Our customers are farm and fleet people who already own a cold-water pressure washer and can't shift grease with it. I want an add-on for them: a wheeled, diesel-fired heater that couples between the washer and the gun. The washers deliver 7.6 to 19 litres a minute at up to 207 bar, through 3/8 quick couplers on 3/8 NPT threads. At 10 litres a minute I want the water at least 50 °C hotter, with a setting that goes up to 100 °C. It should fire for three hours on a tank and run from an ordinary 120 V, 15 A grounded outlet.

It lives outdoors, on wet yards and gravel, and gets rained on. One person moves it: no more than 450 N down on the handles to tip it back onto its wheels, full or empty tank. It has to go through a 750 mm doorway and into a van, so keep it under 1.25 m long and 1.1 m tall, not counting loose hose and cord, and under 135 kg dry. When the user lets go of the trigger the flame must go out by itself, and a blocked gun must not burst anything.

We'd build about 1,500 a year, as a mid-priced machine. We're a sheet-metal and tube shop. One program on our tube bender takes 6 m of stock at most, and there is money for a few small tools but not for injection moulds.

The designer's answer:

**How much fire, and how much tube**

Warming 10 l/min by 50 K takes 0.167 kg/s × 4.19 × 50 = 35 kW. A stock 1.50 US gal/h nozzle at 7 bar burns 5.7 l/h, about 4.8 kg/h, which is 57 kW at 42.7 MJ/kg. I then need only 61 % of the heat in the water, so there is room for soot and a badly set flame. Three hours takes 17 litres of fuel.

The water side sees 207 bar, and I want to prove it at 310. I choose half-inch pipe, 21.3 × 2.9, in mild steel. Hoop stress at proof is 31 × 18.4 / 5.8 = 98 MPa, well under the 235 MPa yield. The bore is 15.5 mm, so 19 l/min moves at 1.7 m/s. About 27 m of it gives 1.8 m² of surface.

One winding of 124 mm radius would need nearly 35 turns at 23 mm pitch, some 800 mm. That puts the top of the heater alone at about 1.19 m, over the height limit. So I wind two coils, one inside the other, on radii of 124 and 92.7 mm. That leaves a 10 mm gap, which three 10 mm rods fill; they stand on the base and carry the coil. Cold water climbs the outer winding, crosses over at the top and comes down the inner one, next to the flame.

**Which way the flame points**

A burner underneath would have condensate and soot falling on its nozzle. I fire downwards from the lid. The inner winding is pitched at 21.5 mm, practically closed, so the flame stays inside it. It turns at a 60 mm ceramic-fibre floor, leaves between three last turns spread to about 38 mm pitch, and rises past the outer winding to the flue. A felt wrap round the coil's foot keeps the gas off the shell where it turns.

Two shells, of 163 and 185 mm radius, leave a 20.8 mm jacket. The combustion air rises through it and cools the outer shell before it reaches the burner. The inner shell, lids, skirt and flue are stainless 304; the outer shell is painted steel. Rain will come down the flue opening, so the base has an 8 mm drain under the wrap and a 5 mm weep hole for the jacket.

The flame wants about 4.8 × 14.5 × 1.25 = 87 kg/h of air, or 72 m³/h. I could use separate motors for fan and fuel pump. One 150 W burner motor with a shaft at each end drives both, with one set of wiring, and there is no fuel pressure unless the fan turns. A shutter on the fan's inlet trims the air.

**Stopping it**

Thermostat, 130 °C cut-out, flow switch and fuel solenoid are in series. Releasing the trigger stops the flow, opens the switch and shuts the fuel. A relief valve set to 240 bar sits on the outlet manifold, below the 250 bar of the flow switch, the lowest rating in the water's path, and discharges under the frame.

**Frame, tank and cabinet**

The frame is 25.4 mm square tube with 2 mm walls, in S355. Each side rail runs back, turns up and becomes a handle, so the tube has no joint between the hand and the axle. The worst lift is about 220 N a grip, 492 mm behind the axle: 108 N·m, or about 85 MPa in the plain tube and at most 125 MPa where a bolt hole pierces its top wall. The axle is 20 mm bar, with wheels and collars bored to suit. As the feet lift, weight, fuel and push put about 870 N on each tyre, 48.5 mm outside the rail: 42 N·m and 53 MPa. A 600 N sideways slide adds 80 N·m at the tyre's radius; together that is 122 / 0.785 = 155 MPa, against the steel's 355. A 15.9 mm bar would come to 122 / 0.393 = 310 MPa, which leaves too little for a kerb. Pneumatic tyres 265 mm across suit gravel.

The tank could stand inside the cabinet, behind the heater. Its 290 mm would push the handles back and make the machine about 1.5 m long. I hang it outside, between the handles, in length that they need anyway; the back panel then also stands between fuel and heater. Inside, the two fuel hoses are clipped to the far side of a steel shield.

The cabinet is a front panel with a 45° control face, a back panel and one folded hood, all 1.5 mm steel. The hood is held by 13 screws, and without it the heater is open from above and from both sides. It has 32 slots a side, about 257 cm² in all, so the burner's air enters at under 1 m/s.

**Making 1,500 a year**

Flat parts are laser cut and folded, with holes clear of the bends. Shells are rolled and seam welded. The coil is the awkward one, at 27 m against 6 m per program. I split it into bars, the longest 3.9 m (five outer turns), butt-weld them while straight and wind them as one tube: inner winding, rods, outer winding.

The outer lid is drawn with a small tool, so its corners get a 4 mm inside radius in 1.2 mm sheet. The air cone is spun. The tank is rotationally moulded in polyethylene with 4 mm walls: the mould is cheap, but it wants round edges, and the filler and ports are drilled afterwards. The lip's thickness will scatter, so the cap seals on a soft, sprung gasket.

Collars, coil ends and nozzle holder are turned. I buy the motor, fan wheel, pump, nozzle, electrodes, transformer, thermostat, valves, hoses, wheels, grips and cap.

**Putting it together**

1. Weld and coat the frame; fit feet, wheels, grips and the plate that carries the heater.
2. Weld base, shells and blower housing. Lay in the floor, lower the proved and wrapped coil, and tighten its nuts under the base.
3. Close the two lids, then add burner head, motor with fan and pump, transformer and fuel tube.
4. Bolt the heater down, then mount the equipped front panel and the back panel, and connect the water.
5. Hang and strap the tank, run the fuel hoses and wire up.
6. Test for earth, leaks and flame cut-off, set the air, and fit the hood.

**Check against the brief**

- 207 bar and 3/8 NPT couplers: met by calculation, 66 MPa in the coil at 207 bar, with bought water parts rated 250 bar or more; each coil is proved at 310.
- 50 °C rise at 10 l/min: to be tested; it needs 61 % of the fuel's heat.
- Setting up to 100 °C: met, the thermostat spans 38 to 116 °C. Its bulb sits in a dry pocket and lags by an estimated 15 s, so the outlet will overshoot at low flow, and above 100 °C the water flashes to steam at the gun. The cut-out acts only at 130 °C, so this stays open: the thermostat needs a quicker sensor and a stop at 100 °C, and the overshoot must be measured at 7.6 l/min.
- Three hours: met. The tank holds about 19.7 litres up to the return pipe, roughly half a litre stays below the outlet, and 19.2 / 5.7 = 3.4 h.
- 120 V, 15 A: met, 150 + 180 + 9 = 339 W by the parts' ratings, about 3 A, behind an 8 A fuse. The motor's losses and power factor come on top, but the other two leave it 13 A of the 15. Its starting current has to be checked against the fuse.
- Doorway: met, 636 mm over the tyres.
- Length and height: met, about 1.2 m from inlet fitting to grips, and 1.00 m.
- Dry mass: estimated at 122 kg; to be weighed.
- 450 N to tip it: **missed** once the electrical box is in. Burner motor, fan, front panel and water fittings stand ahead of the heater, so the weight sits about 177 mm ahead of the axle, and the grips 492 mm behind it. With an empty tank, 50 N of water in the coil and the loose inlet hose on the ground it takes 1,220 × 177 / 492 = 439 N. A full tank helps, and brings it to about 365 N. With the axle 50 mm further back and the handles 100 mm shorter it would take 1,220 × 227 / 342 = 810 N. Each kilogram that the electrical box adds at the front panel will cost about 11 N more on the grips, so 2 kg of box and flame control would make it 461 N. The axle must then move another 25 mm forward: (1,220 × 152 + 20 × 533) / 517 = 379 N. The price is that the machine stands less firmly when a hose is tugged or someone leans on the handles. Pulling it over backwards with the wheels chocked takes only about 250 N, or 205 N with a full tank; after that move it will take about 210 N, or 165 N, so its stand must be tested.
- Flame out on release: met by the circuit if the washer's unloader stops the flow below 240 bar, and tested on every machine.
- Blocked gun: relief at 240 bar; to be tested. With 19 l/min going through it, the valve must keep the pressure under 250 bar, or the flow switch needs a higher rating. That discharge also holds the flow switch closed and the flame lit, so a pressure switch must be added to shut the fuel.
- Rain: **missed**. The heater is drained, the terminals are covered, and the cut-out and flow switch are potted. But the terminals, fuse, thermostat and switch must get a rainproof box behind the front panel, with the rocker and the knob's spindle sealed where they come through it, which adds cost. Its shape under the sloping control face has to be worked out, and so have sealed entries for the cord, the capillary, eight wires and the earths. Then the machine has to be tested in rain.
- Mid price: not costed.

Two more weak spots. Nothing senses the flame, and that need is **missed**: if ignition fails the nozzle goes on spraying oil until the user notices; what doesn't burn runs to the base drain. A flame sensor with a burner control must shut the fuel solenoid when it sees no flame; that adds cost and wiring. Where the sensor can see the flame past the swirl plate, how long the control may wait for it at each pull of the trigger, and the control's place in the electrical box have to be worked out. And the stainless skirt round the flame's root may reach an estimated 850 °C, against 870 °C for its grade, so I want it measured on the first unit.

The model below has no electrical box, no pressure switch, no thermostat with a quicker sensor and a stop, and no flame sensor with its control, and its axle is still about 25 mm too far back to carry them. All five hold up its release.

design.py (build123d, millimetres) builds the pieces and their assembly, and ends with product, the parts list, where each made piece names the folder of its shop programs. Its other words: bodies: what moves as one, the first standing still; joins: how the copies of a body hold; joints: a tree, each at 0 in the pose drawn; cables: drawn only; order: each copy with the way it comes from, and how far; show: about six seconds of the product at work; comes_out: pulls right out; carries: the load of its use; yearly: how many are made in a year; spec: the ratings, loads, sizes and flows of such a product; turn: leaves its place by turning. Part 1 of 3:

FILE: design.py
"""Diesel-fired water heater for a pressure washer."""
import math

from build123d import *


# Frame. Heights on frame, cabinet and tank count from the deck, the top of the frame.
TUBE, TUBE_WALL, TUBE_CORNER = 25.4, 2, 3
WIDTH, DEPTH, HEIGHT, SLOPE = 457, 673, 762, 190
WHEEL_D, WHEEL_W, HUB_L = 265, 82, 64
AXLE_D, AXLE_L, AXLE_Y = 20, 629, 598
DECK = WHEEL_D / 2 + AXLE_D / 2 + TUBE
RAIL_X = (WIDTH - TUBE) / 2
HANDLE_Y, HANDLE_RISE, HANDLE_REACH, HANDLE_SLANT, HANDLE_R = 783, 735, 375, 15, 76
LOOP_X, LOOP_R = 211, 42
FOOT_X, FOOT_D, FOOT_H, FOOT_CUP = 140, 58, 25.4, 11
GRIP_L, GRIP_D, GRIP_END, GRIP_COLLAR, GRIP_RIB, GRIP_RIBS = 124, 40, 5, 14, 17, 6
GRIP_STRETCH, SLEEVE_D, SLEEVE_WALL, SLEEVE_L = 1.2, 10, 1.5, TUBE - TUBE_WALL
COLLAR_D, COLLAR_L, COLLAR_BORE, EDGE, AXLE_CHAMFER = 34, 11, 20.1, 0.5, 1
PANEL_BOLT_X, PLATE_BOLT_Y, RIVET_HOLE, RIVET_HEAD = 120, (300, 585), 11, 12
M4_CLEAR, M5_CLEAR, M6_CLEAR, M8_CLEAR, CLINCH_HOLE, BULKHEAD_HOLE = 4.5, 5.5, 6.6, 9, 6.4, 24.5
NPT38, G38, G12, G18, UNEF916 = (17.1, 1.411), (16.66, 1.337), (20.96, 1.814), (9.73, 0.907), (14.29, 1.058)  # 3/8 NPT, G3/8, G1/2, G1/8, 9/16-24: diameter, pitch

# Cabinet
T, FLANGE, FOOT_FLANGE, TOP_FLANGE, SLOPE_FLANGE = 1.5, 35, 30, 58, 45
KNEE = HEIGHT - SLOPE
SCREW_EDGE, SCREW_Z, SLOPE_SCREW, TOP_SCREW_Y = 17, (115, 382, 649), (115, 645), 240
SLOT_W, SCREW_SLOT_L, VENT_L = 6.4, 19, 64
VENTS = [(DEPTH / 2 + side * y, z - 26 * row) for side in (-1, 1) for y in (91, 208) for z in (463, 339) for row in range(4)]
WINDOW, WINDOW_L, WINDOW_W = (-20, 568), 164, 89
HOOD_CORNER = 3.5
NIB_R = 10
INLET, OUTLET, GLAND = (-111, 140), (0, 140), (154, 56)
BLOCK_AT, EARTH, CLIPS, SPARE_HOLES = (121, 354), (154, 254), [(-154, 254), (4, 254)], [(-58, 390), (58, 390)]
POLE_PITCH, BLOCK_H, PORT_PLATE, CORD_CLIP, FUSE = 7.62, 12, (190, 90), (166, 150), (110, 440)
BLOCK_SCREWS = [(BLOCK_AT[0] + s * 4.5 * POLE_PITCH, BLOCK_AT[1]) for s in (-1, 1)]
KNOB_X, SWITCH_X, KNOB_D, KNOB_TOP_D, KNOB_H, KNOB_HUB, KNOB_SEAT, KNOB_TURN, THERMOSTAT_SPAN = 82, 160, 44, 34, 22, 12, 9, 270, 28
SWITCH_CUT, ROCK, CORD_D = (21.1, 36.8), 16, 11.5
GROMMETS, HOOD_STUD, CLINCH_STUD_D = [(165, 60), (165, 92)], (300, 200), 5
SHIELD, SHIELD_ENDS, SHIELD_H, SHIELD_R, SHIELD_STUDS = (200, 244), (-90, 560), 70, 18, ((-30, 130), (370, 540), 58)  # corner, ends; studs along x, along y, height

# Fuel tank
SHELF, SHELF_END, SHELF_W, BRACKET_H, BRACKET_KNEE, BRACKET_LIP, BRACKET_T = 424, 906, 65, 80, 801, 28, 2
BRACKET_X = RAIL_X - TUBE / 2
BRACKET_BOLTS, HANDLE_BOLT_Z = [(BRACKET_X - 19, SHELF - z) for z in (22, 64)], 410
TANK_Y, TANK_W, TANK_D, TANK_H, TANK_BACK, TANK_FLOOR, TANK_R, TANK_WALL = 824, 288, 290, 225, 17, 8, 19, 4
TANK_EDGE = 6  # a rotational mould fills no sharper edge
EAR_Y, EAR_W, EAR_D, EAR_H, EAR_ROOT = 809, 400, 172, 222, 2
RIDGE_R, RIDGE_W, RIDGE_H, RIDGE_FLANK, RIDGE_L, RIDGE_END, RIDGE_END_R = 78, 22, 15, 19, 150, 20, 8
STRAP_X, STRAP_W, STRAP_FOOT, STRAP_TAIL, STRAP_SLOT = 160, 28, 26, 28, 12
STRAP_BOLT_Y, STRAP_BOLT_Z, LIP_Y, LIP_W = EAR_Y - EAR_D / 2 - 16, SHELF - 17, EAR_Y + EAR_D / 2, 44
CAP_D, CAP_H, CAP_WALL, CAP_LUGS = 88, 17, 2.8, 10
NECK_D, NECK_H, FILLER_D, NOTCH_D, NOTCH_R, CAP_TOP = 70, 13, 38, 12, 18, 2.5  # neck for a 1 1/2 inch quarter-turn cap
GASKET, GASKET_SQUEEZE, CAP_SPRING, CAP_SPRING_BEND = (50, 60, 3), 0.9, (43, 8, 0.8), 0.3  # the soft gasket takes up the scatter of the neck's moulded lip
CAP_TAB, CAP_RAMP, CAP_RAMP_ANGLE = 5.5, 4.5, 25  # the spring's tips lead in under the lip
FEED_PORT, RETURN_PORT, PORT_D, STANDPIPE, FILTER = (112, 860), (112, 808), 14, 210, (150, 788, 210)  # the return ends above the fuel

# Heater: sizes from the centre of its base's top face
HEATER_Y, PLATE_T, PLATE_Y, BASE_W, BASE_BOLTS = 445, 3, (232, 640), 390, 350
SHELL_T, OUTER_R, OUTER_H, INNER_R, INNER_H = 1.2, 185, 680, 163, 640
LID_T, LID_R, LID_RIM, LID_CORNER, INNER_LID_R, THROAT_D = 1.5, 193, 14, 4, 175, 120
SEAL_T, FELT_GAP, FOAM_GAP = 10, 8.2, 6.3  # the shells end so far under their lids: the felt is squeezed 18 %, the foam 37 %
STUD_D, STUD_R, STUD_L, STUD_THREAD, STUD_ANGLES = 6, INNER_R + 3, 110, 58, (30, 150, 270)
FLUE, FLUE_L, FLUE_W, FLUE_PLAY, FLUE_TOP, SPIGOT_H, SPIGOT_LAP = (WINDOW[0], 126), 100, 50, 1.5, 763, 17, 18
SKIRT_R, SKIRT_H, SKIRT_FELT, REFRACTORY_H, WRAP_R, WRAP_H, DRAIN, DRAIN_D = 75, 133, (10, 40), 60, 160, 150, (INNER_R - 6, 0), 8  # the drain lies under the wrap, in the cool gap round the refractory, far from the cold lead's notch
WEEP, WEEP_D = (0, (INNER_R + OUTER_R) / 2), 5  # drains the air jacket between the shells
COIL_D, COIL_WALL, COIL_R, COIL_PITCH = 21.3, 2.9, (124, 92.7), (23, 21.5)  # outer, inner winding: 27 m of half-inch pipe, 1.8 m2; hoop stress 98 MPa at the 310 bar proof
TURNS, OUTER_BARS, INNER_BARS, SPREAD_TURNS, LEAD_R, CROSS_R, COIL_RUN = 5, 4, 3, 3, 45, 90, 32
STUB_H, STUB_D, STUB_SOCKET, STUB_THREAD, WATER_BORE = 20, 28, 10, 28, 9
STUB_BORE, STUB_ROOT, STUB_CHAMFER, STUB_SEAT, SOCKET_D, RELIEF = 10, 1.3, 2, 16.3, COIL_D + 0.2, 4
ROD_D, ROD_L = 10, 535  # the coil stands on three rods, which space its windings; the turns welded to them keep them cool
CONE_H, CONE_R, CONE_T, CONE_HOLE = 40, (48, 57), 1, 82
SWIRL_D, SWIRL_EYE, VANES, VANE_R, VANE_W, VANE_L, VANE_ANGLE = 90, 33, 6, 28, 17, 13, 45
HEAD_D, HEAD_T, HEAD_HOLE, HEAD_SCREW_R, HOLDER, HOLDER_L, NOZZLE_L = 130, 10, 92, 56, (16, 1.5), 46, 16
HOLDER_HEX, HOLDER_BORE, HOLDER_ROOT, HOLDER_RELIEF, HOLDER_TOP, HOLDER_PORT, NOZZLE_THREAD, NOZZLE_DRILL, NOZZLE_POCKET = 19, 8.8, 0.9, 2.5, HEAD_T + 9, 10, 12, 13.25, 23
ELECTRODES, CERAMIC_D, SEAT_D, CLAMP_SCREW, SIGHT, SPARK_GAP, SPARK_AHEAD = [(-20, 12), (20, 12)], 12, 18, (0, 27), (26, -24), 4.8, 3.2
CLAMP_T, CLAMP_BEND, CERAMIC_FLATS, WELD_NUT_HOLE = 0.6, 0.5, 10, 7  # the electrodes' collars stand proud and bend the clamp: 60 N on each
IGNITER_Z, IGNITER_W, IGNITER_H, IGNITER_SCREWS, IGNITER_STAND = 450, 76, 120, 100, 16

# Blower: 58 to 79 m3/h by its shutter, for a flame that wants 72. Sizes from the fan's axis on the motor cheek
FAN_AT, SCROLL_W, CHEEK_T, SCROLL_R, SCROLL_LOW, TONGUE, TONGUE_R = (60, -285, 244), 80, 2, (98, 84), 108, 60, 14
FAN_D, FAN_EYE, FAN_W, FAN_T, FAN_GAP, BLADES, BLADE_W, BLADE_ANGLE = 130, 100, 64, 1, 9, 24, 13, 25
MOTOR_HOLE, MOTOR_SCREW_R, GUARD_D, GUARD_SCREW_R, MESH, MESH_PITCH, SHUTTER_ANGLE, SHUTTER_SET, SHUTTER_TAB = 136, 77, 162, 73, 8, 9.5, 120, 60, 16
SHAFT_D, HUB_D, HUB_H, MOTOR_END, PUMP_FACE, DRIVE_D, COUPLING_D, COUPLING_L = 10, 26, 20, -107, -147, 8, 14, 25
PUMP_OUT, PUMP_BARBS = (20, 32, PUMP_FACE - 14), [(20, -32, PUMP_FACE - 38), (20, -32, PUMP_FACE - 14)]
FUEL_TUBE_D, FUEL_TUBE_WALL, FUEL_TUBE_R, FUEL_TUBE_TOP = 5, 1, 15, 748
MANIFOLD, MANIFOLD_TOP, MANIFOLD_BORE, BULB_AT, BULB_POCKET = (32, 45, 60), 27, 10, 17, (6.2, 52)
PORT_DEPTH, PORT_DRILL, BONDED_T = 12, (15.25, 15), 2  # G3/8 ports to ISO 1179, which seal on their faces
BULB_SCREW, CUTOUT_AT, CUTOUT_SPAN, CUTOUT_TAP, CUTOUT_DRILL = 20 - MANIFOLD[2], (8, -MANIFOLD[2] / 2), 24, 6.5, 8.5

UP = (Align.CENTER, Align.CENTER, Align.MIN)
DOWN = (Align.CENTER, Align.CENTER, Align.MAX)


def sin(angle):
    return math.sin(math.radians(angle))


def cos(angle):
    return math.cos(math.radians(angle))


def ring(radius, angles):
    return [(radius * cos(a), radius * sin(a)) for a in angles]


def at(point, z, x=None):
    return Plane(point, x_dir=x, z_dir=z).location


def turned(*profile):
    """A body of revolution about z, from (radius, z) corners."""
    with BuildPart() as body:
        with BuildSketch(Plane.XZ):
            Polygon(*profile, align=None)
        revolve(axis=Axis.Z)
    return body.part


def stack(*steps, bores=()):
    """Round (d, z0, z1) and hexagonal (across flats, z0, z1, 6) steps on the z axis, less the bores (d, z0, z1)."""
    with BuildPart() as body:
        for mode, rows in ((Mode.ADD, steps), (Mode.SUBTRACT, bores)):
            for d, z0, z1, *sides in rows:
                with BuildSketch(Plane.XY.offset(z0)):
                    RegularPolygon(d / 2, sides[0], major_radius=False) if sides else Circle(d / 2)
                extrude(amount=z1 - z0, mode=mode)
    return body.part


def folded(plane, corners, start, end, t=T, radius=None):
    """Sheet bent along a line of outside corners that turns left, from start to end along the plane's normal."""
    with BuildPart() as sheet:
        with BuildSketch(plane.offset(start)):
            with BuildLine():
                FilletPolyline(*corners, radius=radius or 2 * t)
                offset(amount=t, side=Side.LEFT)
            make_face()
        extrude(amount=end - start, dir=plane.z_dir)
    return sheet.part


def arcs(points, headings):
    """A smooth line through the points, along their headings: two arcs from each to the next."""
    edges = []
    for a, b, u, v in zip(points, points[1:], headings, headings[1:]):
        square, ahead = (b - a).dot(b - a), (b - a).dot(u + v)
        reach = square / (ahead + math.sqrt(ahead**2 + 2 * square * (1 - u.dot(v))))
        joint = (a + b + (u - v) * reach) / 2
        edges += [Edge.make_tangent_arc(a, u, joint), Edge.make_tangent_arc(joint, b - v * reach - joint, b)]
    return edges


def coiled(radius, pitch, angle, ease=10):
    """Turns about z, which begin and end level."""
    marks, slope = [0, ease, *range(45, angle, 45), angle - ease, angle], pitch / (2 * math.pi * radius)
    return arcs([Vector(radius * cos(a), radius * sin(a), pitch * a / 360) for a in marks], [Vector(-sin(a), cos(a), slope * (0 < a < angle)).normalized() for a in marks])


def way(start, heading, toward, steps):
    """The centre line of bent stock: FEED length, TURN angle, BEND angle and radius, with a pitch for coils."""
    p, h, n, edges = Vector(start), Vector(heading).normalized(), Vector(toward).normalized(), []
    for word, size, *curve in steps:
        if word == "FEED":
            edges.append(Edge.make_line(p, p + h * size))
        elif word == "TURN":
            n = n.rotate(Axis((0, 0, 0), h), size)
        else:
            radius, pitch = (*curve, 0)[:2]
            bend = Plane(p + n * radius, x_dir=-n, z_dir=h.cross(n))
            if pitch:
                edges += [bend.location * arc for arc in coiled(radius, pitch, size)]
            else:
                edges.append(Edge.make_circle(radius, bend, 0, size))
            h, n = (v.rotate(Axis((0, 0, 0), bend.z_dir), size) for v in (h, n))
        p = edges[-1] @ 1
    return Wire(edges)


def pipe(path, d, bore=0, corners=Transition.TRANSFORMED):
    with BuildPart() as tube:
        with BuildSketch(Plane(path @ 0, z_dir=path % 0)):
            Circle(d / 2)
            if bore:
                Circle(bore / 2, mode=Mode.SUBTRACT)
        sweep(path=path, transition=corners)
    return tube.part


def square_tube(start, heading, toward, steps):
    with BuildPart() as tube:
        with BuildSketch(Plane(start, x_dir=toward, z_dir=heading)):
            RectangleRounded(TUBE, TUBE, TUBE_CORNER)
            RectangleRounded(TUBE - 2 * TUBE_WALL, TUBE - 2 * TUBE_WALL, TUBE_CORNER - TUBE_WALL, mode=Mode.SUBTRACT)
        sweep(path=way(start, heading, toward, steps))
    return tube.part


def flatted(d, across, z0, z1, taper=0):
    with BuildPart() as shaft:
        with BuildSketch(Plane.XY.offset(z0)):
            Circle(d / 2)
            with Locations((across, 0)):
                Rectangle(d, 2 * d, mode=Mode.SUBTRACT)
        extrude(amount=z1 - z0, taper=taper)
    return shaft.part


def bore(places, d, length, mode=Mode.SUBTRACT):
    """Through holes along each place's z, centred on it."""
    with Locations(*places):
        Cylinder(d / 2, length, mode=mode)


def front(x, z, y=0):
    return at((x, y, z), (0, -1, 0), (1, 0, 0))


def side(x, y, z):
    return at((x, y, z), (x, 0, 0), (0, 1, 0))


def hood_screws(out):
    """The thirteen places where the hood is screwed on, so far outside the panels; x lies along each slot."""
    x = WIDTH / 2 + out
    ahead = [at((s * x, y, z), (s, 0, 0), along) for s in (1, -1) for y, z, along in [*((SCREW_EDGE, z, (0, 0, 1)) for z in SCREW_Z[:2]), (*SLOPE_SCREW, (0, 1, 1))]]
    behind = [at((s * x, DEPTH - SCREW_EDGE, z), (s, 0, 0), (0, 0, 1)) for s in (1, -1) for z in SCREW_Z]
    return [*ahead, Pos(0, TOP_SCREW_Y, HEIGHT + out), *behind]


FACE = at((0, SLOPE / 2, KNEE + SLOPE / 2), (0, -1, 1), (1, 0, 0))  # middle of the control face

# ---------------------------------------------------------------- frame
HANDLE_CUT = HANDLE_R * math.tan(math.radians(90 - HANDLE_SLANT) / 2)
RAIL_WAY = ((0, 0, 0), (0, 1, 0), (0, 0, 1), [("FEED", HANDLE_Y - HANDLE_R), ("BEND", 90, HANDLE_R), ("FEED", HANDLE_RISE - HANDLE_R - HANDLE_CUT),
                                              ("TURN", 180), ("BEND", 90 - HANDLE_SLANT, HANDLE_R), ("FEED", HANDLE_REACH - HANDLE_CUT)])
RAIL_HOLES = [(HANDLE_Y, HANDLE_BOLT_Z + TUBE / 2), (AXLE_Y - 30, 0)]
LOOP_H = DECK - TUBE - FOOT_H - TUBE / 2
LOOP_WAY = ((-LOOP_X, 0, LOOP_H), (0, 0, -1), (1, 0, 0), [("FEED", LOOP_H - LOOP_R), ("BEND", 90, LOOP_R), ("FEED", 2 * (LOOP_X - LOOP_R)), ("BEND", 90, LOOP_R), ("FEED", LOOP_H - LOOP_R)])


def rivet_body(length):
    """An M8 rivet nut's outside before it is set: its head lies flush in a tube's top wall."""
    return turned((0, 0), (RIVET_HEAD / 2, 0), (RIVET_HOLE / 2, (RIVET_HOLE - RIVET_HEAD) / 2), (RIVET_HOLE / 2, -length), (0, -length))


def make_rail(hand):
    with BuildPart() as rail:
        add(square_tube(*RAIL_WAY))
        split(bisect_by=Plane((0, TUBE / 2, 0), z_dir=(hand, 1, 0)))  # mitre
        with Locations(*[(0, y, TUBE / 2) for y in PLATE_BOLT_Y]):
            add(rivet_body(2 * TUBE_WALL), mode=Mode.SUBTRACT)
        bore([side(1, *p) for p in RAIL_HOLES], M6_CLEAR, 2 * TUBE)
        bore([side(hand * TUBE / 2, *RAIL_HOLES[0])], SLEEVE_D + 0.2, TUBE)
    return rail.part


def make_sleeve():
    return stack((SLEEVE_D, -SLEEVE_L, 0), bores=[(SLEEVE_D - 2 * SLEEVE_WALL, -SLEEVE_L, 0)])


def make_cross_tube(length, mitred):
    with BuildPart() as tube:
        add(square_tube((-length / 2, 0, 0), (1, 0, 0), (0, 1, 0), [("FEED", length)]))
        for hand in (1, -1) if mitred else ():
            split(bisect_by=Plane((hand * RAIL_X, 0, 0), z_dir=(-hand, -1, 0)))
        with Locations(*[(x, 0, TUBE / 2) for x in (-PANEL_BOLT_X, PANEL_BOLT_X)]):
            add(rivet_body(2 * TUBE_WALL), mode=Mode.SUBTRACT)
    return tube.part


def make_front_tube():
    return make_cross_tube(WIDTH, True)


def make_rear_tube():
    return make_cross_tube(WIDTH - 2 * TUBE, False)


def make_leg_loop():
    with BuildPart() as loop:
        add(square_tube(*LOOP_WAY))
        bore([(-FOOT_X, 0), (FOOT_X, 0)], M8_CLEAR, 2 * TUBE)
    return loop.part


def make_axle():
    with BuildPart() as axle:  # 20 mm bright bar
        Cylinder(AXLE_D / 2, AXLE_L)
        chamfer(axle.edges().filter_by(GeomType.CIRCLE), AXLE_CHAMFER)
    return axle.part


def make_collar():
    with BuildPart() as collar:
        Cylinder(COLLAR_D / 2, COLLAR_L, align=UP)
        chamfer(collar.edges().filter_by(GeomType.CIRCLE), EDGE)
        bore([(0, 0)], COLLAR_BORE, 4 * COLLAR_L)
        bore([side(COLLAR_D / 2, 0, COLLAR_L / 2)], 6, COLLAR_D)  # M6
    return collar.part


def make_grip():
    with BuildPart() as grip:
        with BuildSketch(Plane.XZ):
            with BuildLine():
                Polyline((0, GRIP_L), (0, GRIP_COLLAR), (GRIP_D / 2 - 1.5, GRIP_COLLAR))
                for k in range(GRIP_RIBS):
                    SagittaArc(*[(GRIP_D / 2 - 1.5, GRIP_COLLAR + j * GRIP_RIB) for j in (k, k + 1)], -1.5)
                RadiusArc((GRIP_D / 2 - 1.5, GRIP_L - 8), (GRIP_D / 2 - 10, GRIP_L), -9)
                Line((GRIP_D / 2 - 10, GRIP_L), (0, GRIP_L))
            make_face()
        revolve(axis=Axis.Z)
        with BuildSketch():
            RectangleRounded(GRIP_D - 2, GRIP_D - 2, 8)  # square collar
        extrude(amount=GRIP_COLLAR + 1)
        fillet(grip.faces().sort_by(Axis.Z)[0].edges(), 2)
        with BuildSketch():
            RectangleRounded(TUBE - GRIP_STRETCH, TUBE - GRIP_STRETCH, TUBE_CORNER - GRIP_STRETCH / 2)  # stretched over the 1 inch tube
        extrude(amount=GRIP_L - GRIP_END, mode=Mode.SUBTRACT)
    return grip.part


# ---------------------------------------------------------------- cabinet
HALF, FLAT = WIDTH / 2, WIDTH / 2 - 2 * T


def make_front_panel():
    run = SLOPE / sin(45) / 2 - 3
    with BuildPart() as panel:
        add(folded(Plane.YZ, [(SLOPE + TOP_FLANGE, HEIGHT), (SLOPE, HEIGHT), (0, KNEE), (0, 0), (FOOT_FLANGE, 0)], -FLAT, FLAT))
        add(folded(Plane.XY, [(-HALF, FLANGE), (-HALF, 0), (HALF, 0), (HALF, FLANGE)], 3 * T, KNEE - 3))
        add(folded(Plane(FACE.position, x_dir=(1, 0, 0), z_dir=(0, 1, 1)), [(-HALF, SLOPE_FLANGE), (-HALF, 0), (HALF, 0), (HALF, SLOPE_FLANGE)], -run, run))
        with Locations(*[Location((s * HALF, 0, KNEE), (-22.5, 0, 0)) for s in (1, -1)]):
            Box(4, 4 * SLOPE_FLANGE, 3, mode=Mode.SUBTRACT)
        for places, d in (([INLET, OUTLET], BULKHEAD_HOLE), ([GLAND], 20.5), (BLOCK_SCREWS, M4_CLEAR), ([EARTH, *CLIPS], M5_CLEAR), (SPARE_HOLES, 8)):
            bore([front(*p) for p in places], d, 3 * T)
        bore([FACE * Pos(KNOB_X, 0)], 10, 3 * T)
        bore([FACE * Pos(KNOB_X + s * THERMOSTAT_SPAN / 2, 0) for s in (1, -1)], M4_CLEAR, 3 * T)
        with Locations(FACE * Pos(SWITCH_X, 0)):
            Box(*SWITCH_CUT, 3 * T, mode=Mode.SUBTRACT)
        bore([(s * PANEL_BOLT_X, TUBE / 2) for s in (1, -1)], M8_CLEAR, 3 * T)
        bore(hood_screws(0)[:7], CLINCH_HOLE, 3 * T)
    return panel.part

def make_port_plate():
    with BuildPart() as plate:  # spreads the pull of the hoses over the panel
        with BuildSketch():
            RectangleRounded(*PORT_PLATE, 10)
        extrude(amount=PLATE_T)
        bore([(s * (OUTLET[0] - INLET[0]) / 2, 0) for s in (1, -1)], BULKHEAD_HOLE, 4 * PLATE_T)
    return plate.part


def make_back_panel():
    with BuildPart() as panel:
        add(folded(Plane.YZ, [(DEPTH - FOOT_FLANGE, 0), (DEPTH, 0), (DEPTH, HEIGHT), (DEPTH - FOOT_FLANGE, HEIGHT)], -FLAT, FLAT))
        add(folded(Plane.XY, [(HALF, DEPTH - FLANGE), (HALF, DEPTH), (-HALF, DEPTH), (-HALF, DEPTH - FLANGE)], 3 * T, HEIGHT - 3 * T))
        bore([front(s * x, z, DEPTH) for s in (1, -1) for x, z in BRACKET_BOLTS], M6_CLEAR, 3 * T)
        bore([front(*p, DEPTH) for p in GROMMETS], 18, 3 * T)
        bore([(s * PANEL_BOLT_X, DEPTH - TUBE / 2) for s in (1, -1)], M8_CLEAR, 3 * T)
        bore(hood_screws(0)[7:], CLINCH_HOLE, 3 * T)
    return panel.part

def make_hood():
    x, top, wall_top = HALF + T, HEIGHT + T, HEIGHT - HOOD_CORNER
    with BuildPart() as hood:
        add(folded(Plane.XZ, [(x, 0), (x, top - HOOD_CORNER), (x - HOOD_CORNER, top), (HOOD_CORNER - x, top), (-x, top - HOOD_CORNER), (-x, 0)], -DEPTH, 0))
        with BuildSketch(Plane.YZ):  # the sides follow the control face
            Polygon((0, KNEE), (SLOPE - HOOD_CORNER, wall_top), (SLOPE, wall_top), (SLOPE, top), (0, top), align=None)
        extrude(amount=WIDTH, both=True, mode=Mode.SUBTRACT)
        with BuildSketch(Plane.YZ.offset(-x)):  # rounded nib at the left side's top rear corner
            with Locations((DEPTH + NIB_R, top - NIB_R)):
                Circle(NIB_R)
            Polygon((DEPTH, top - 2 * NIB_R), (DEPTH + NIB_R, top - 2 * NIB_R), (DEPTH + NIB_R, wall_top), (DEPTH, wall_top), align=None)
        extrude(amount=T)
        with BuildSketch(*[side(s * HALF, y, z) for s in (1, -1) for y, z in VENTS]):
            SlotOverall(VENT_L, SLOT_W)
        with BuildSketch(*hood_screws(0)):
            SlotOverall(SCREW_SLOT_L, SLOT_W)
        with BuildSketch(Pos(*WINDOW, HEIGHT)):
            Rectangle(WINDOW_L, WINDOW_W)
        extrude(amount=2 * T, both=True, mode=Mode.SUBTRACT)
        bore([side(-HALF, *HOOD_STUD)], CLINCH_STUD_D, 3 * T)  # for the flush earth stud
    return hood.part


def make_bezel():
    with BuildPart() as bezel:
        Cylinder(KNOB_D / 2 + 3, T, align=UP)
        bore([(0, 0)], 10, 4 * T)
        bore([(s * THERMOSTAT_SPAN / 2, 0) for s in (1, -1)], M4_CLEAR, 4 * T)
        with Locations((0, KNOB_D / 2 + 3)):
            Box(1.5, 5, 4 * T, mode=Mode.SUBTRACT)  # the index that the knob's ticks are read against
    return bezel.part


def make_knob():
    deep = KNOB_H - 2.5
    with BuildPart() as knob:
        for d, z in ((KNOB_D, 0), (KNOB_TOP_D, KNOB_H)):
            with BuildSketch(Plane.XY.offset(z)):  # 30 flutes
                Polygon(*[ring(d / 2 * (1 - 0.04 * (k % 2)), [6 * k])[0] for k in range(60)], align=None)
        loft(ruled=True)
        Cone(KNOB_D / 2 - 2.7, KNOB_TOP_D / 2 - 2.2, deep, align=UP, mode=Mode.SUBTRACT)
        add(flatted(KNOB_HUB, KNOB_HUB - 1.4, KNOB_SEAT, deep, -0.6))
        add(flatted(7, 5.6, KNOB_SEAT, deep, 0.55), mode=Mode.SUBTRACT)  # for the spring clip of a 6 mm D spindle
        with Locations((0, 0, KNOB_H)):
            with PolarLocations(KNOB_TOP_D / 2 - 4.5, 10, 90, KNOB_TURN, endpoint=True):
                Box(4, 1, 0.8, mode=Mode.SUBTRACT)  # ticks
    return knob.part


# ---------------------------------------------------------------- fuel tank
def make_right_bracket():
    t, x, low = BRACKET_T, BRACKET_X, SHELF - BRACKET_H
    with BuildPart() as bracket:
        add(folded(Plane.XZ, [(x, low), (x, SHELF), (x - SHELF_W, SHELF)], -SHELF_END, -DEPTH - 2 * t, t))
        add(folded(Plane.XY, [(x - 32, DEPTH), (x, DEPTH), (x, DEPTH + 20)], low, SHELF - 3 * t, t))
        with Locations((x - SHELF_W, LIP_Y - 3 * t, SHELF)):
            Box(2 * (LIP_W + t), SHELF_W, 4 * t, align=(Align.CENTER, Align.MIN, Align.CENTER), mode=Mode.SUBTRACT)
        add(folded(Plane.YZ, [(LIP_Y, SHELF - BRACKET_LIP), (LIP_Y, SHELF), (LIP_Y - 20, SHELF)], x - SHELF_W, x - SHELF_W + LIP_W, t))
        with BuildSketch(Plane.YZ.offset(x)):
            Polygon((BRACKET_KNEE, low), (SHELF_END, low), (SHELF_END, SHELF - BRACKET_LIP), align=None)
        extrude(amount=t, both=True, mode=Mode.SUBTRACT)
        bore([side(x, HANDLE_Y, HANDLE_BOLT_Z), *[front(*p, DEPTH) for p in BRACKET_BOLTS]], M6_CLEAR, 3 * t)
        bore([(STRAP_X, STRAP_BOLT_Y, SHELF), front(STRAP_X, STRAP_BOLT_Z, LIP_Y)], M6_CLEAR, 3 * t)
    return bracket.part


def make_left_bracket():
    return mirror(make_right_bracket(), Plane.YZ)


def make_strap():
    y = EAR_D / 2 + T
    with BuildPart() as strap:
        add(folded(Plane.YZ, [(y, -STRAP_TAIL), (y, EAR_H + T), (-y, EAR_H + T), (-y, 20)], -STRAP_W / 2, STRAP_W / 2, radius=TANK_R + T))
        add(folded(Plane.YZ, [(-y - STRAP_FOOT, 0), (T - y, 0), (T - y, 30)], -STRAP_W / 2, STRAP_W / 2))
        bore([(0, STRAP_BOLT_Y - EAR_Y)], M6_CLEAR, 3 * T)
        with BuildSketch(front(0, STRAP_BOLT_Z - SHELF, y)):
            SlotOverall(STRAP_SLOT, M6_CLEAR, rotation=90)
        extrude(amount=2 * T, both=True, mode=Mode.SUBTRACT)
    return strap.part


def tank_block(width, depth, y, floor, top):
    with BuildPart() as block:
        with BuildSketch(Plane.YZ):
            with Locations((y, (floor + top) / 2)):
                RectangleRounded(depth, top - floor, TANK_R)
        extrude(amount=width / 2, both=True)
        fillet(block.faces().filter_by(Axis.X).edges(), TANK_EDGE)
    return block.part


def make_ridge():
    """The horseshoe round the cap. Its legs slope down into the tank's rear edge."""
    deep, top = 2 * RIDGE_H, TANK_H + RIDGE_H
    end = Plane((0, RIDGE_L, top), z_dir=(0, -cos(RIDGE_END), -sin(RIDGE_END)))
    with BuildPart() as ridge:
        with BuildSketch(Plane((RIDGE_R, TANK_D, top - deep / 2), x_dir=(1, 0, 0), z_dir=(0, -1, 0))):
            Trapezoid(RIDGE_W + 2 * RIDGE_FLANK * deep / RIDGE_H, deep, math.degrees(math.atan2(RIDGE_H, RIDGE_FLANK)))
        sweep(path=way((RIDGE_R, TANK_D, top), (0, -1, 0), (-1, 0, 0), [("FEED", TANK_D), ("BEND", 180, RIDGE_R), ("FEED", TANK_D)]))
        split(bisect_by=end)
        fillet([e for e in ridge.faces().filter_by(end).edges() if abs((e % 0).Z) > 0.1], RIDGE_END_R)
        fillet(ridge.faces().sort_by(Axis.Z)[-1].edges(), TANK_EDGE)
    return ridge.part


def make_tank_body():
    with BuildPart() as tank:
        add(tank_block(TANK_W, TANK_D, TANK_BACK, TANK_FLOOR, TANK_H))
        add(tank_block(EAR_W, EAR_D, EAR_Y - TANK_Y, 0, EAR_H))  # the ears; between them, the sump
        fillet(tank.edges(Select.NEW).filter_by(Axis.Z), EAR_ROOT)
        with Locations((0, 0, TANK_H)):
            Cylinder(NECK_D / 2, 2 * NECK_H)
        fillet(tank.faces().filter_by_position(Axis.Z, TANK_H + NECK_H, TANK_H + NECK_H).filter_by(Axis.Z).edges(), TANK_EDGE)
        with Locations((0, EAR_Y - TANK_Y)):
            Cone(60, 45, 6, align=UP, mode=Mode.SUBTRACT)  # the floor is dished against warping
    return tank.part


def make_tank():
    forms = [make_tank_body().solid(), make_ridge().solid()]
    with BuildPart() as tank:
        add(forms)
        for form in forms:
            add(form.offset_3d(None, -TANK_WALL), mode=Mode.SUBTRACT)
        bore([(0, 0, TANK_H + NECK_H)], FILLER_D, 3 * TANK_WALL)
        bore([(s * NOTCH_R, 0, TANK_H + NECK_H) for s in (1, -1)], NOTCH_D, 3 * TANK_WALL)  # the cap's spring passes here
        bore([(x, y - TANK_Y) for x, y in (FEED_PORT, RETURN_PORT)], PORT_D, 3 * TANK_WALL)
    return tank.part


# ---------------------------------------------------------------- heater
# The coil's bars are butt-welded and tested while they are straight, then wound as one tube: the inner winding, and over the rods the outer one.
# It is drawn, programmed and put together bar by bar, since one bending program takes 6 m
# The inner winding is closed, so the flame runs down it; the gas leaves between its last, spread turns and rises between the windings.
COIL_FOOT = STUB_H - STUB_SOCKET + COIL_RUN + LEAD_R
COIL_ENDS = [(-COIL_R[0], LEAD_R + COIL_RUN), (COIL_R[1], LEAD_R + COIL_RUN)]  # cold, hot
OUTER_LEVELS = [COIL_FOOT + k * TURNS * COIL_PITCH[0] for k in range(OUTER_BARS + 1)]
INNER_LEVELS = [OUTER_LEVELS[-1] - COIL_PITCH[0] - k * TURNS * COIL_PITCH[1] for k in range(INNER_BARS + 1)]
OUTER_START, INNER_START, RUN = ((-COIL_R[0], 0, 0), (0, -1, 0), (1, 0, 0)), ((COIL_R[1], 0, 0), (0, 1, 0), (-1, 0, 0)), ("FEED", COIL_RUN)
LEAD_WAY = ((*COIL_ENDS[0], STUB_H - STUB_SOCKET), (0, 0, 1), (0, -1, 0), [RUN, ("BEND", 90, LEAD_R), RUN])
OUTER_WAY = (*OUTER_START, [("BEND", 360 * TURNS, COIL_R[0], COIL_PITCH[0])])
CROSSOVER_WAY = (*OUTER_START, [RUN, ("BEND", 90, CROSS_R, 2 * COIL_PITCH[0]), ("FEED", sum(COIL_R) - 2 * CROSS_R), ("BEND", 90, CROSS_R, -2 * COIL_PITCH[0]), RUN, ("BEND", 360, COIL_R[1], -COIL_PITCH[0])])
INNER_WAY = (*INNER_START, [("BEND", 360 * TURNS, COIL_R[1], -COIL_PITCH[1])])
OUTLET_WAY = (*INNER_START, [("BEND", 360 * SPREAD_TURNS, COIL_R[1], (COIL_FOOT - INNER_LEVELS[-1]) / SPREAD_TURNS), RUN, ("TURN", -90), ("BEND", 90, LEAD_R), RUN])
BASE_HOLES = ring(BASE_BOLTS / 2 / cos(45), (45, 135, 225, 315))
STUDS, HEAD_SCREWS, RODS = ring(STUD_R, STUD_ANGLES), ring(HEAD_SCREW_R, STUD_ANGLES), ring(sum(COIL_R) / 2, (90, 210, 330))
INNER_TOP, OUTER_TOP = INNER_H + LID_T, OUTER_H + SHELL_T
FLUE_H = FLUE_TOP - SPIGOT_H - INNER_TOP
SEAM, SPIGOT_INSET, SEAT_DEPTH = 0.2, SHELL_T + 0.1, (STUB_SEAT - STUB_BORE) * cos(30)


def make_mounting_plate():
    with BuildPart() as plate:
        with BuildSketch():
            with Locations((0, sum(PLATE_Y) / 2 - HEATER_Y)):
                RectangleRounded(WIDTH - 2, PLATE_Y[1] - PLATE_Y[0], 4)
        extrude(amount=PLATE_T)
        bore([*BASE_HOLES, *[(s * RAIL_X, y - HEATER_Y) for s in (1, -1) for y in PLATE_BOLT_Y]], M8_CLEAR, 4 * PLATE_T)
        bore(COIL_ENDS, 50, 4 * PLATE_T)
        bore([DRAIN], 20, 4 * PLATE_T)
        bore([WEEP], 12, 4 * PLATE_T)
    return plate.part


def make_hose_shield():
    """It stands between the heater and the fuel hoses, which are clipped to its outside."""
    return folded(Plane.XY, [(SHIELD_ENDS[0], SHIELD[1]), SHIELD, (SHIELD[0], SHIELD_ENDS[1])], PLATE_T, SHIELD_H, radius=SHIELD_R)


def make_heater_base():
    with BuildPart() as base:
        with BuildSketch():
            RectangleRounded(BASE_W, BASE_W, 10)
        extrude(amount=-PLATE_T)
        bore(BASE_HOLES, M8_CLEAR, 4 * PLATE_T)
        bore(COIL_ENDS, 22, 4 * PLATE_T)
        bore([DRAIN], DRAIN_D, 4 * PLATE_T)  # for rain, condensate and unburnt fuel
        bore([WEEP], WEEP_D, 4 * PLATE_T)  # for rain that runs down beside the flue
    return base.part


def make_shell(radius, height):
    """A rolled cylinder with its butt seam at +x."""
    gap = math.degrees(SEAM / radius)
    with BuildPart() as shell:
        with BuildSketch(Plane.XZ.rotated((0, 0, gap / 2))):
            with Locations((radius, 0)):
                Rectangle(SHELL_T, height, align=(Align.MAX, Align.MIN))
        revolve(axis=Axis.Z, revolution_arc=360 - gap)
    return shell.part


AIR_PORT = (math.degrees(math.asin((FAN_AT[0] + 6) / OUTER_R)) + 180, math.degrees(math.asin((FAN_AT[0] + SCROLL_W - 6) / OUTER_R)) + 180, FAN_AT[2] - SCROLL_LOW + 8, 134)  # from, to degrees; foot, height


def make_outer_shell():
    with BuildPart() as shell:
        add(make_shell(OUTER_R, OUTER_H - FOAM_GAP))
        with BuildSketch(Plane.XZ.rotated((0, 0, AIR_PORT[0]))):
            with Locations((OUTER_R, AIR_PORT[2])):
                Rectangle(10, AIR_PORT[3], align=(Align.CENTER, Align.MIN))
        revolve(axis=Axis.Z, revolution_arc=AIR_PORT[1] - AIR_PORT[0], mode=Mode.SUBTRACT)
    return shell.part


def wound(*bends):
    return pipe(way(*bends), COIL_D, COIL_D - 2 * COIL_WALL)


def make_coil_lead():
    return wound(*LEAD_WAY)


def make_outer_winding():
    return wound(*OUTER_WAY)


def make_crossover():
    return wound(*CROSSOVER_WAY)


def make_inner_winding():
    return wound(*INNER_WAY)


def make_outlet_lead():
    return wound(*OUTLET_WAY)


def make_coil_end():
    r, root, e = G12[0] / 2, G12[0] / 2 - STUB_ROOT, -STUB_THREAD
    return turned((STUB_BORE / 2, e + SEAT_DEPTH), (STUB_SEAT / 2, e), (root, e), (r, e + STUB_ROOT), (r, -RELIEF), (root, -RELIEF), (root, 0), (STUB_D / 2, 0), (STUB_D / 2, STUB_H - STUB_CHAMFER), (STUB_D / 2 - STUB_CHAMFER, STUB_H),
                  (SOCKET_D / 2, STUB_H), (SOCKET_D / 2, STUB_H - STUB_SOCKET), (STUB_BORE / 2, STUB_H - STUB_SOCKET))


def make_inner_lid():
    with BuildPart() as lid:
        with BuildSketch():
            Circle(INNER_LID_R)
            Circle(THROAT_D / 2, mode=Mode.SUBTRACT)
            with Locations(FLUE):
                SlotOverall(FLUE_L - 5, FLUE_W - 5, mode=Mode.SUBTRACT)
        extrude(amount=LID_T)
        bore(STUDS, M6_CLEAR, 4 * LID_T)
    return lid.part


def make_flue(inset=0, height=FLUE_H):
    with BuildPart() as flue:
        with BuildSketch():
            SlotOverall(FLUE_L - 2 * inset, FLUE_W - 2 * inset)
            offset(amount=-SHELL_T, mode=Mode.SUBTRACT)
            with Locations((0, FLUE_W / 2)):
                Rectangle(SEAM, 10, mode=Mode.SUBTRACT)
        extrude(amount=height)
    return flue.part


def make_flue_spigot():
    return make_flue(SPIGOT_INSET, SPIGOT_H + SPIGOT_LAP)


def make_pan(grow):
    """The room inside the outer lid, grown by so much."""
    with BuildPart() as pan:
        with Locations((0, 0, -LID_RIM)):
            Cylinder(LID_R + grow, LID_RIM + grow, align=UP)
        fillet(pan.faces().sort_by(Axis.Z)[-1].edges(), LID_CORNER + grow)
    return pan.part


def make_outer_lid():
    with BuildPart() as lid:
        add(make_pan(SHELL_T))
        add(make_pan(0), mode=Mode.SUBTRACT)
        with BuildSketch():
            Circle(HEAD_HOLE / 2)
            with Locations(FLUE):
                SlotOverall(FLUE_L + FLUE_PLAY, FLUE_W + FLUE_PLAY)
        extrude(amount=SHELL_T, mode=Mode.SUBTRACT)
        bore(STUDS, M6_CLEAR, 4 * SHELL_T)
        bore(HEAD_SCREWS, WELD_NUT_HOLE, 4 * SHELL_T)
    return lid.part


CONE_LINE = [(CONE_HOLE / 2, 0), (CONE_R[0], 0), (CONE_R[1], CONE_H), (CONE_R[1] + 13, CONE_H)]  # its inside


def make_deflector():
    with BuildPart() as cone:
        with BuildSketch(Plane.XZ):
            with BuildLine():
                FilletPolyline(*CONE_LINE, radius=3)
                offset(amount=CONE_T, side=Side.RIGHT)
            make_face()
        revolve(axis=Axis.Z)
    return cone.part


def make_swirl_plate():
    vane = folded(Plane.YZ, [(-4, 0), (1, 0), (1 + VANE_L * cos(VANE_ANGLE), VANE_L * sin(VANE_ANGLE))], VANE_R - VANE_W / 2, VANE_R + VANE_W / 2, CONE_T)
    with BuildPart() as plate:
        with BuildSketch():
            Circle(SWIRL_D / 2)
            Circle(SWIRL_EYE / 2, mode=Mode.SUBTRACT)
            with PolarLocations(0, VANES):
                with Locations((VANE_R, VANE_L / 2 + 0.3)):
                    Rectangle(VANE_W + 3, VANE_L + 4, mode=Mode.SUBTRACT)
        extrude(amount=CONE_T)
        with PolarLocations(0, VANES):
            add(vane)
    return plate.part


def make_burner_flange():
    with BuildPart() as flange:
        Cylinder(HEAD_D / 2, HEAD_T, align=UP)
        for places, d in (([(0, 0)], HOLDER[0]), ([SIGHT], G12[0]), ([CLAMP_SCREW], 5), (HEAD_SCREWS, M5_CLEAR), (ELECTRODES, CERAMIC_D + 0.2)):
            bore(places, d, 4 * HEAD_T)
        with Locations(*ELECTRODES):
            Cone(SEAT_D / 2, CERAMIC_D / 2, (SEAT_D - CERAMIC_D) / 2, align=UP, mode=Mode.SUBTRACT)  # seats of the electrodes' collars
    return flange.part


def make_electrode_clamp():
    with BuildPart() as clamp:
        with BuildSketch():
            with Locations((0, 19)):
                RectangleRounded(62, 28, 4)
            with Locations(*[(x, y - 10) for x, y in ELECTRODES]):
                RectangleRounded(CERAMIC_FLATS + 0.2, 20 + CERAMIC_D + 1, 1, mode=Mode.SUBTRACT)  # forks on the electrodes' flats keep their tips in line
            Circle(12.5, mode=Mode.SUBTRACT)
        extrude(amount=-CLAMP_T)
        bore([CLAMP_SCREW], M5_CLEAR, 4 * CLAMP_T)
    return clamp.part


def make_nozzle_holder():
    r, low = HOLDER[0] / 2, NOZZLE_POCKET - HOLDER_L  # M16 x 1.5 through flange and lock nut, G1/8 above, 9/16-24 below with room for the nozzle's strainer
    with BuildPart() as holder:
        add(stack((HOLDER_HEX, -HOLDER_L, 0, 6)))
        add(turned((0, 0), (r - HOLDER_ROOT, 0), (r - HOLDER_ROOT, HOLDER_RELIEF), (r, HOLDER_RELIEF), (r, HOLDER_TOP - HOLDER_ROOT), (r - HOLDER_ROOT, HOLDER_TOP), (0, HOLDER_TOP)))
        add(stack((G18[0], HOLDER_TOP - HOLDER_PORT, HOLDER_TOP), (HOLDER_BORE, -HOLDER_L, HOLDER_TOP), (UNEF916[0], -HOLDER_L, NOZZLE_THREAD - HOLDER_L)), mode=Mode.SUBTRACT)
        add(turned((0, -HOLDER_L), (NOZZLE_DRILL / 2, -HOLDER_L), (NOZZLE_DRILL / 2, low), (0, low + 0.3 * NOZZLE_DRILL)), mode=Mode.SUBTRACT)
    return holder.part

def make_igniter_bracket():
    x, web = IGNITER_W / 2, -OUTER_R - IGNITER_STAND
    foot = -math.sqrt(OUTER_R**2 - (x - T) ** 2)
    with BuildPart() as bracket:
        add(folded(Plane.XY, [(-x, foot), (-x, web), (x, web), (x, foot)], -IGNITER_H / 2, IGNITER_H / 2))
        bore([front(0, s * IGNITER_SCREWS / 2, web) for s in (1, -1)], CLINCH_HOLE, 3 * T)
    return bracket.part


# ---------------------------------------------------------------- blower
SCROLL_WAY = ((-FAN_AT[1], -SCROLL_LOW, 0), (-1, 0, 0), (0, 1, 0), [("FEED", -FAN_AT[1]), ("BEND", 180, SCROLL_R[0]), ("FEED", 3), ("BEND", TONGUE, SCROLL_R[1]), ("FEED", 3), ("TURN", 180), ("BEND", TONGUE, TONGUE_R), ("FEED", 150)])
MOTOR_SCREWS, GUARD_SCREWS = ring(MOTOR_SCREW_R, (45, 135, 225, 315)), ring(GUARD_SCREW_R, (45, 135, 225, 315))
BLADE_PLACES = [Rot(0, 0, 360 / BLADES * (k + 0.5)) * Pos((FAN_D + FAN_EYE) / 4, 0) * Rot(0, 0, BLADE_ANGLE) for k in range(BLADES)]  # they lean forward; the set screw's key passes between two

def make_scroll():
    with BuildPart() as scroll:
        with BuildSketch(Plane(SCROLL_WAY[0], x_dir=(0, 1, 0), z_dir=(1, 0, 0))):
            Rectangle(T, SCROLL_W, align=(Align.CENTER, Align.MIN))
        sweep(path=way(*SCROLL_WAY))
        bore([front(-FAN_AT[1], -FAN_AT[0])], 2 * OUTER_R, 400)  # its ends lie on the outer shell
    return scroll.part


def make_cheek(x, opening, screws):
    shell = -FAN_AT[1] - math.sqrt(OUTER_R**2 - x**2)
    with BuildPart() as cheek:
        with BuildSketch():
            with Locations((0, SCROLL_R[0] - SCROLL_LOW)):
                Circle(SCROLL_R[0] + 7)
            with Locations((0, -SCROLL_LOW - 7)):
                Rectangle(shell, SCROLL_LOW + 7 + 44, align=(Align.MIN, Align.MIN))
            Circle(opening / 2, mode=Mode.SUBTRACT)
        extrude(amount=CHEEK_T)
        bore(screws, CLINCH_HOLE, 4 * CHEEK_T)
    return cheek.part


def make_motor_cheek():
    return make_cheek(FAN_AT[0] - CHEEK_T, MOTOR_HOLE, MOTOR_SCREWS)


def make_guard_cheek():
    return make_cheek(FAN_AT[0] + SCROLL_W, FAN_EYE, GUARD_SCREWS)


def make_guard():
    cells = [(MESH_PITCH * (i + 0.5), MESH_PITCH * (j + 0.5)) for i in range(-6, 6) for j in range(-6, 6)]
    with BuildPart() as guard:
        with BuildSketch():
            Circle(GUARD_D / 2)
            with Locations(*[(x, y) for x, y in cells if 14 < math.hypot(x, y) < FAN_EYE / 2 - 3 and math.degrees(math.atan2(-y, -x)) % 360 > SHUTTER_ANGLE]):
                Rectangle(MESH, MESH, mode=Mode.SUBTRACT)
        extrude(amount=T)
        bore(GUARD_SCREWS, M5_CLEAR, 4 * T)
        bore([(0, 0)], CLINCH_HOLE, 4 * T)
    return guard.part


def make_shutter():
    r = FAN_EYE / 2 + 4
    with BuildPart() as shutter:
        with BuildSketch():
            Circle(r)
            Polygon((0, 0), *ring(2 * FAN_EYE, (180, 180 + SHUTTER_ANGLE / 2, 180 + SHUTTER_ANGLE)), align=None, mode=Mode.INTERSECT)
            Circle(10)
        extrude(amount=T)
        with Locations(Rot(0, 0, 90 + SHUTTER_ANGLE / 2)):  # a tab to hold it by while its screw is tightened
            add(folded(Plane.YZ, [(r - 5, 0), (r + 6, 0), (r + 6, SHUTTER_TAB)], -SHUTTER_TAB / 2, SHUTTER_TAB / 2))
        bore([(0, 0)], M5_CLEAR, 4 * T)
    return shutter.part


MANIFOLD_PORTS = [Location(), at((0, 0, -MANIFOLD[2]), (0, 0, -1)), at((0, MANIFOLD_TOP - MANIFOLD[1], -MANIFOLD[2] / 2), (0, -1, 0))]  # outlet, hose, relief valve


def make_manifold():
    w, h, length = MANIFOLD  # three G3/8 ports, the pocket of the thermostat's bulb and the cut-out's seat
    with BuildPart() as block:
        with Locations((0, MANIFOLD_TOP - h / 2)):
            Box(w, h, length, align=DOWN)
        bore([(0, 0)], MANIFOLD_BORE, 2 * length)
        with Locations(*MANIFOLD_PORTS):
            r, deep = PORT_DRILL[0] / 2, PORT_DRILL[1]
            add(turned((0, 0), (G38[0] / 2, 0), (G38[0] / 2, -PORT_DEPTH), (r, -PORT_DEPTH), (r, -deep), (0, -deep - 0.6 * r)), mode=Mode.SUBTRACT)
        with Locations((0, BULB_AT, -length)):
            Cylinder(BULB_POCKET[0] / 2, BULB_POCKET[1], align=UP, mode=Mode.SUBTRACT)
        bore([front(0, BULB_SCREW, MANIFOLD_TOP)], 6, 2 * (MANIFOLD_TOP - BULB_AT))  # M6
        with Locations(*[side(w / 2, CUTOUT_AT[0], CUTOUT_AT[1] + s * CUTOUT_SPAN / 2) for s in (1, -1)]):
            add(stack((3, -CUTOUT_TAP, 0), (2.5, -CUTOUT_DRILL, 0)), mode=Mode.SUBTRACT)  # M3
    return block.part


def make_inner_shell():
    return make_shell(INNER_R, INNER_H - FELT_GAP)


def make_skirt():
    return make_shell(SKIRT_R, SKIRT_H)


def make_lid_stud():
    return stack((STUD_D, 0, STUD_L))  # M6 at the top


def make_coil_rod():
    return stack((ROD_D, 0, ROD_L))


# ---------------------------------------------------------------- where the units stand, and the ways of tubes and hoses
ON = Pos(0, 0, DECK)
HEATER = ON * Pos(0, HEATER_Y, 2 * PLATE_T)
HEAD = HEATER * Pos(0, 0, OUTER_TOP)
CONE = HEATER * Pos(0, 0, INNER_TOP - CONE_H + CONE_T)
BLOWER = HEATER * at(FAN_AT, (1, 0, 0), (0, 1, 0))
IGNITER = HEATER * front(0, IGNITER_Z, -OUTER_R - IGNITER_STAND)
TANK = ON * Pos(0, TANK_Y, SHELF)
FILLER = TANK * Pos(0, 0, TANK_H + NECK_H)
KNOB, SWITCH = ON * FACE * Pos(KNOB_X, 0), ON * FACE * Pos(SWITCH_X, 0)
FLIP = Rot(180, 0, 0)
WHEELS = [side(s * (HALF + 3), AXLE_Y, WHEEL_D / 2) for s in (1, -1)]
GRIPS = [at((s * RAIL_X, HANDLE_Y, DECK - TUBE / 2 + HANDLE_RISE), (0, cos(HANDLE_SLANT), sin(HANDLE_SLANT)), (1, 0, 0)) * Pos(0, 0, HANDLE_REACH - GRIP_L + GRIP_END) for s in (1, -1)]
FEET = [Pos(s * FOOT_X, TUBE / 2, FOOT_H) for s in (1, -1)]
INSIDE = Rot(0, 180, 0) * Pos(0, 0, T)  # from a panel's outer face to its inner one
BLOCK = ON * front(*BLOCK_AT) * INSIDE
BULKHEAD_L, FLOW_SWITCH_L, ELBOW, HOSE_GAP, HOSE_D, HOSE_R, RELIEF_L, RELIEF_HOSE_D = 13, 100, 22, 15, 17, 85, 62, 16
PORT_Y = BULKHEAD_L + BONDED_T
FLOW_SWITCH, OUTLET_BLOCK = ON * front(*INLET, PORT_Y), ON * front(*OUTLET, PORT_Y)
FRONT_ELBOWS = [FLOW_SWITCH * Pos(0, 0, -FLOW_SWITCH_L) * Rot(0, 180, 0), OUTLET_BLOCK * Pos(0, 0, -MANIFOLD[2]) * Rot(0, 180, 0)]
CUTOUT = OUTLET_BLOCK * at((MANIFOLD[0] / 2, *CUTOUT_AT), (1, 0, 0), (0, 0, 1))
RELIEF_VALVE = OUTLET_BLOCK * MANIFOLD_PORTS[2] * Pos(0, 0, BONDED_T)
STREET_ELBOW = ON * front(*INLET, -7)
FEED_VALVE, RETURN_BARB = (ON * Pos(*p, SHELF) for p in (FEED_PORT, RETURN_PORT))
CONNECTORS = [port * Pos(0, 0, 1) for port in (BLOWER * at(PUMP_OUT, (0, 1, 0)), HEAD * Pos(0, 0, HOLDER_TOP))]  # each on its sealing ring
COUPLER = at((380, -526, 17), (1, 0.07, 0), (0, 0, 1))
GFCI, PLUG = at((704, 330, 16), (0, 0, 1), (-0.64, -0.77, 0)), at((572, 199, 14), (-0.6, 0.8, 0), (0.8, 0.6, 0))


def spot(place, *point):
    return (place * Pos(*point)).position


def water_line(k):
    """The coil's elbow, the two ends and the centre line of the cold (0) or the hot (1) hose."""
    top = spot(FRONT_ELBOWS[k], 0, 0, ELBOW)
    low = spot(HEATER, *COIL_ENDS[k], -STUB_THREAD - 21)
    corner = Vector(top.X, top.Y, low.Z)
    back = (corner - low).normalized()
    ends = [at(top - (0, 0, HOSE_GAP), (0, 0, -1), (1, 0, 0)), at(low + back * HOSE_GAP, back, (0, 0, 1))]
    return at(low + (0, 0, 32), (0, 0, -1), back.cross(Vector(0, 0, 1))), ends, [spot(ends[0], 0, 0, 28), corner, spot(ends[1], 0, 0, 28)]


def fuel_way():
    a, b = (spot(c, 0, 0, 10) for c in CONNECTORS)
    across, top, r = Vector(b.X - a.X, b.Y - a.Y, 0), DECK + FUEL_TUBE_TOP, FUEL_TUBE_R
    return (0, 0, 0), (0, 0, 1), tuple(across.normalized()), [("FEED", top - a.Z - r), ("BEND", 90, r), ("FEED", across.length - 2 * r), ("BEND", 90, r), ("FEED", top - b.Z - r)]


def make_fuel_tube():
    return pipe(way(*fuel_way()), FUEL_TUBE_D, FUEL_TUBE_D - 2 * FUEL_TUBE_WALL)


FUEL_D, LINING, FILTER_END = 12.7, 2.3, 29
CLIP_REACH = (16.5, 29.5)  # from a hose clip's screw to its two hoses


def to_back_panel(k):
    """From the pump down to the shield, round its outside, and through a grommet."""
    barb, (x, z) = spot(BLOWER, *PUMP_BARBS[k]) - (0, 0, DECK), GROMMETS[k]
    out, low = 1 + LINING + FUEL_D / 2, SHIELD_STUDS[2] - CLIP_REACH[1 - k]
    right, ahead = SHIELD[0] + out, SHIELD[1] - out
    return [(barb.X, barb.Y, barb.Z - 2), (barb.X, barb.Y, 150), (barb.X, ahead, low), (right, ahead, low), (right, SHIELD_ENDS[1] + 25, low), (x, 635, z), (x, 705, z)]
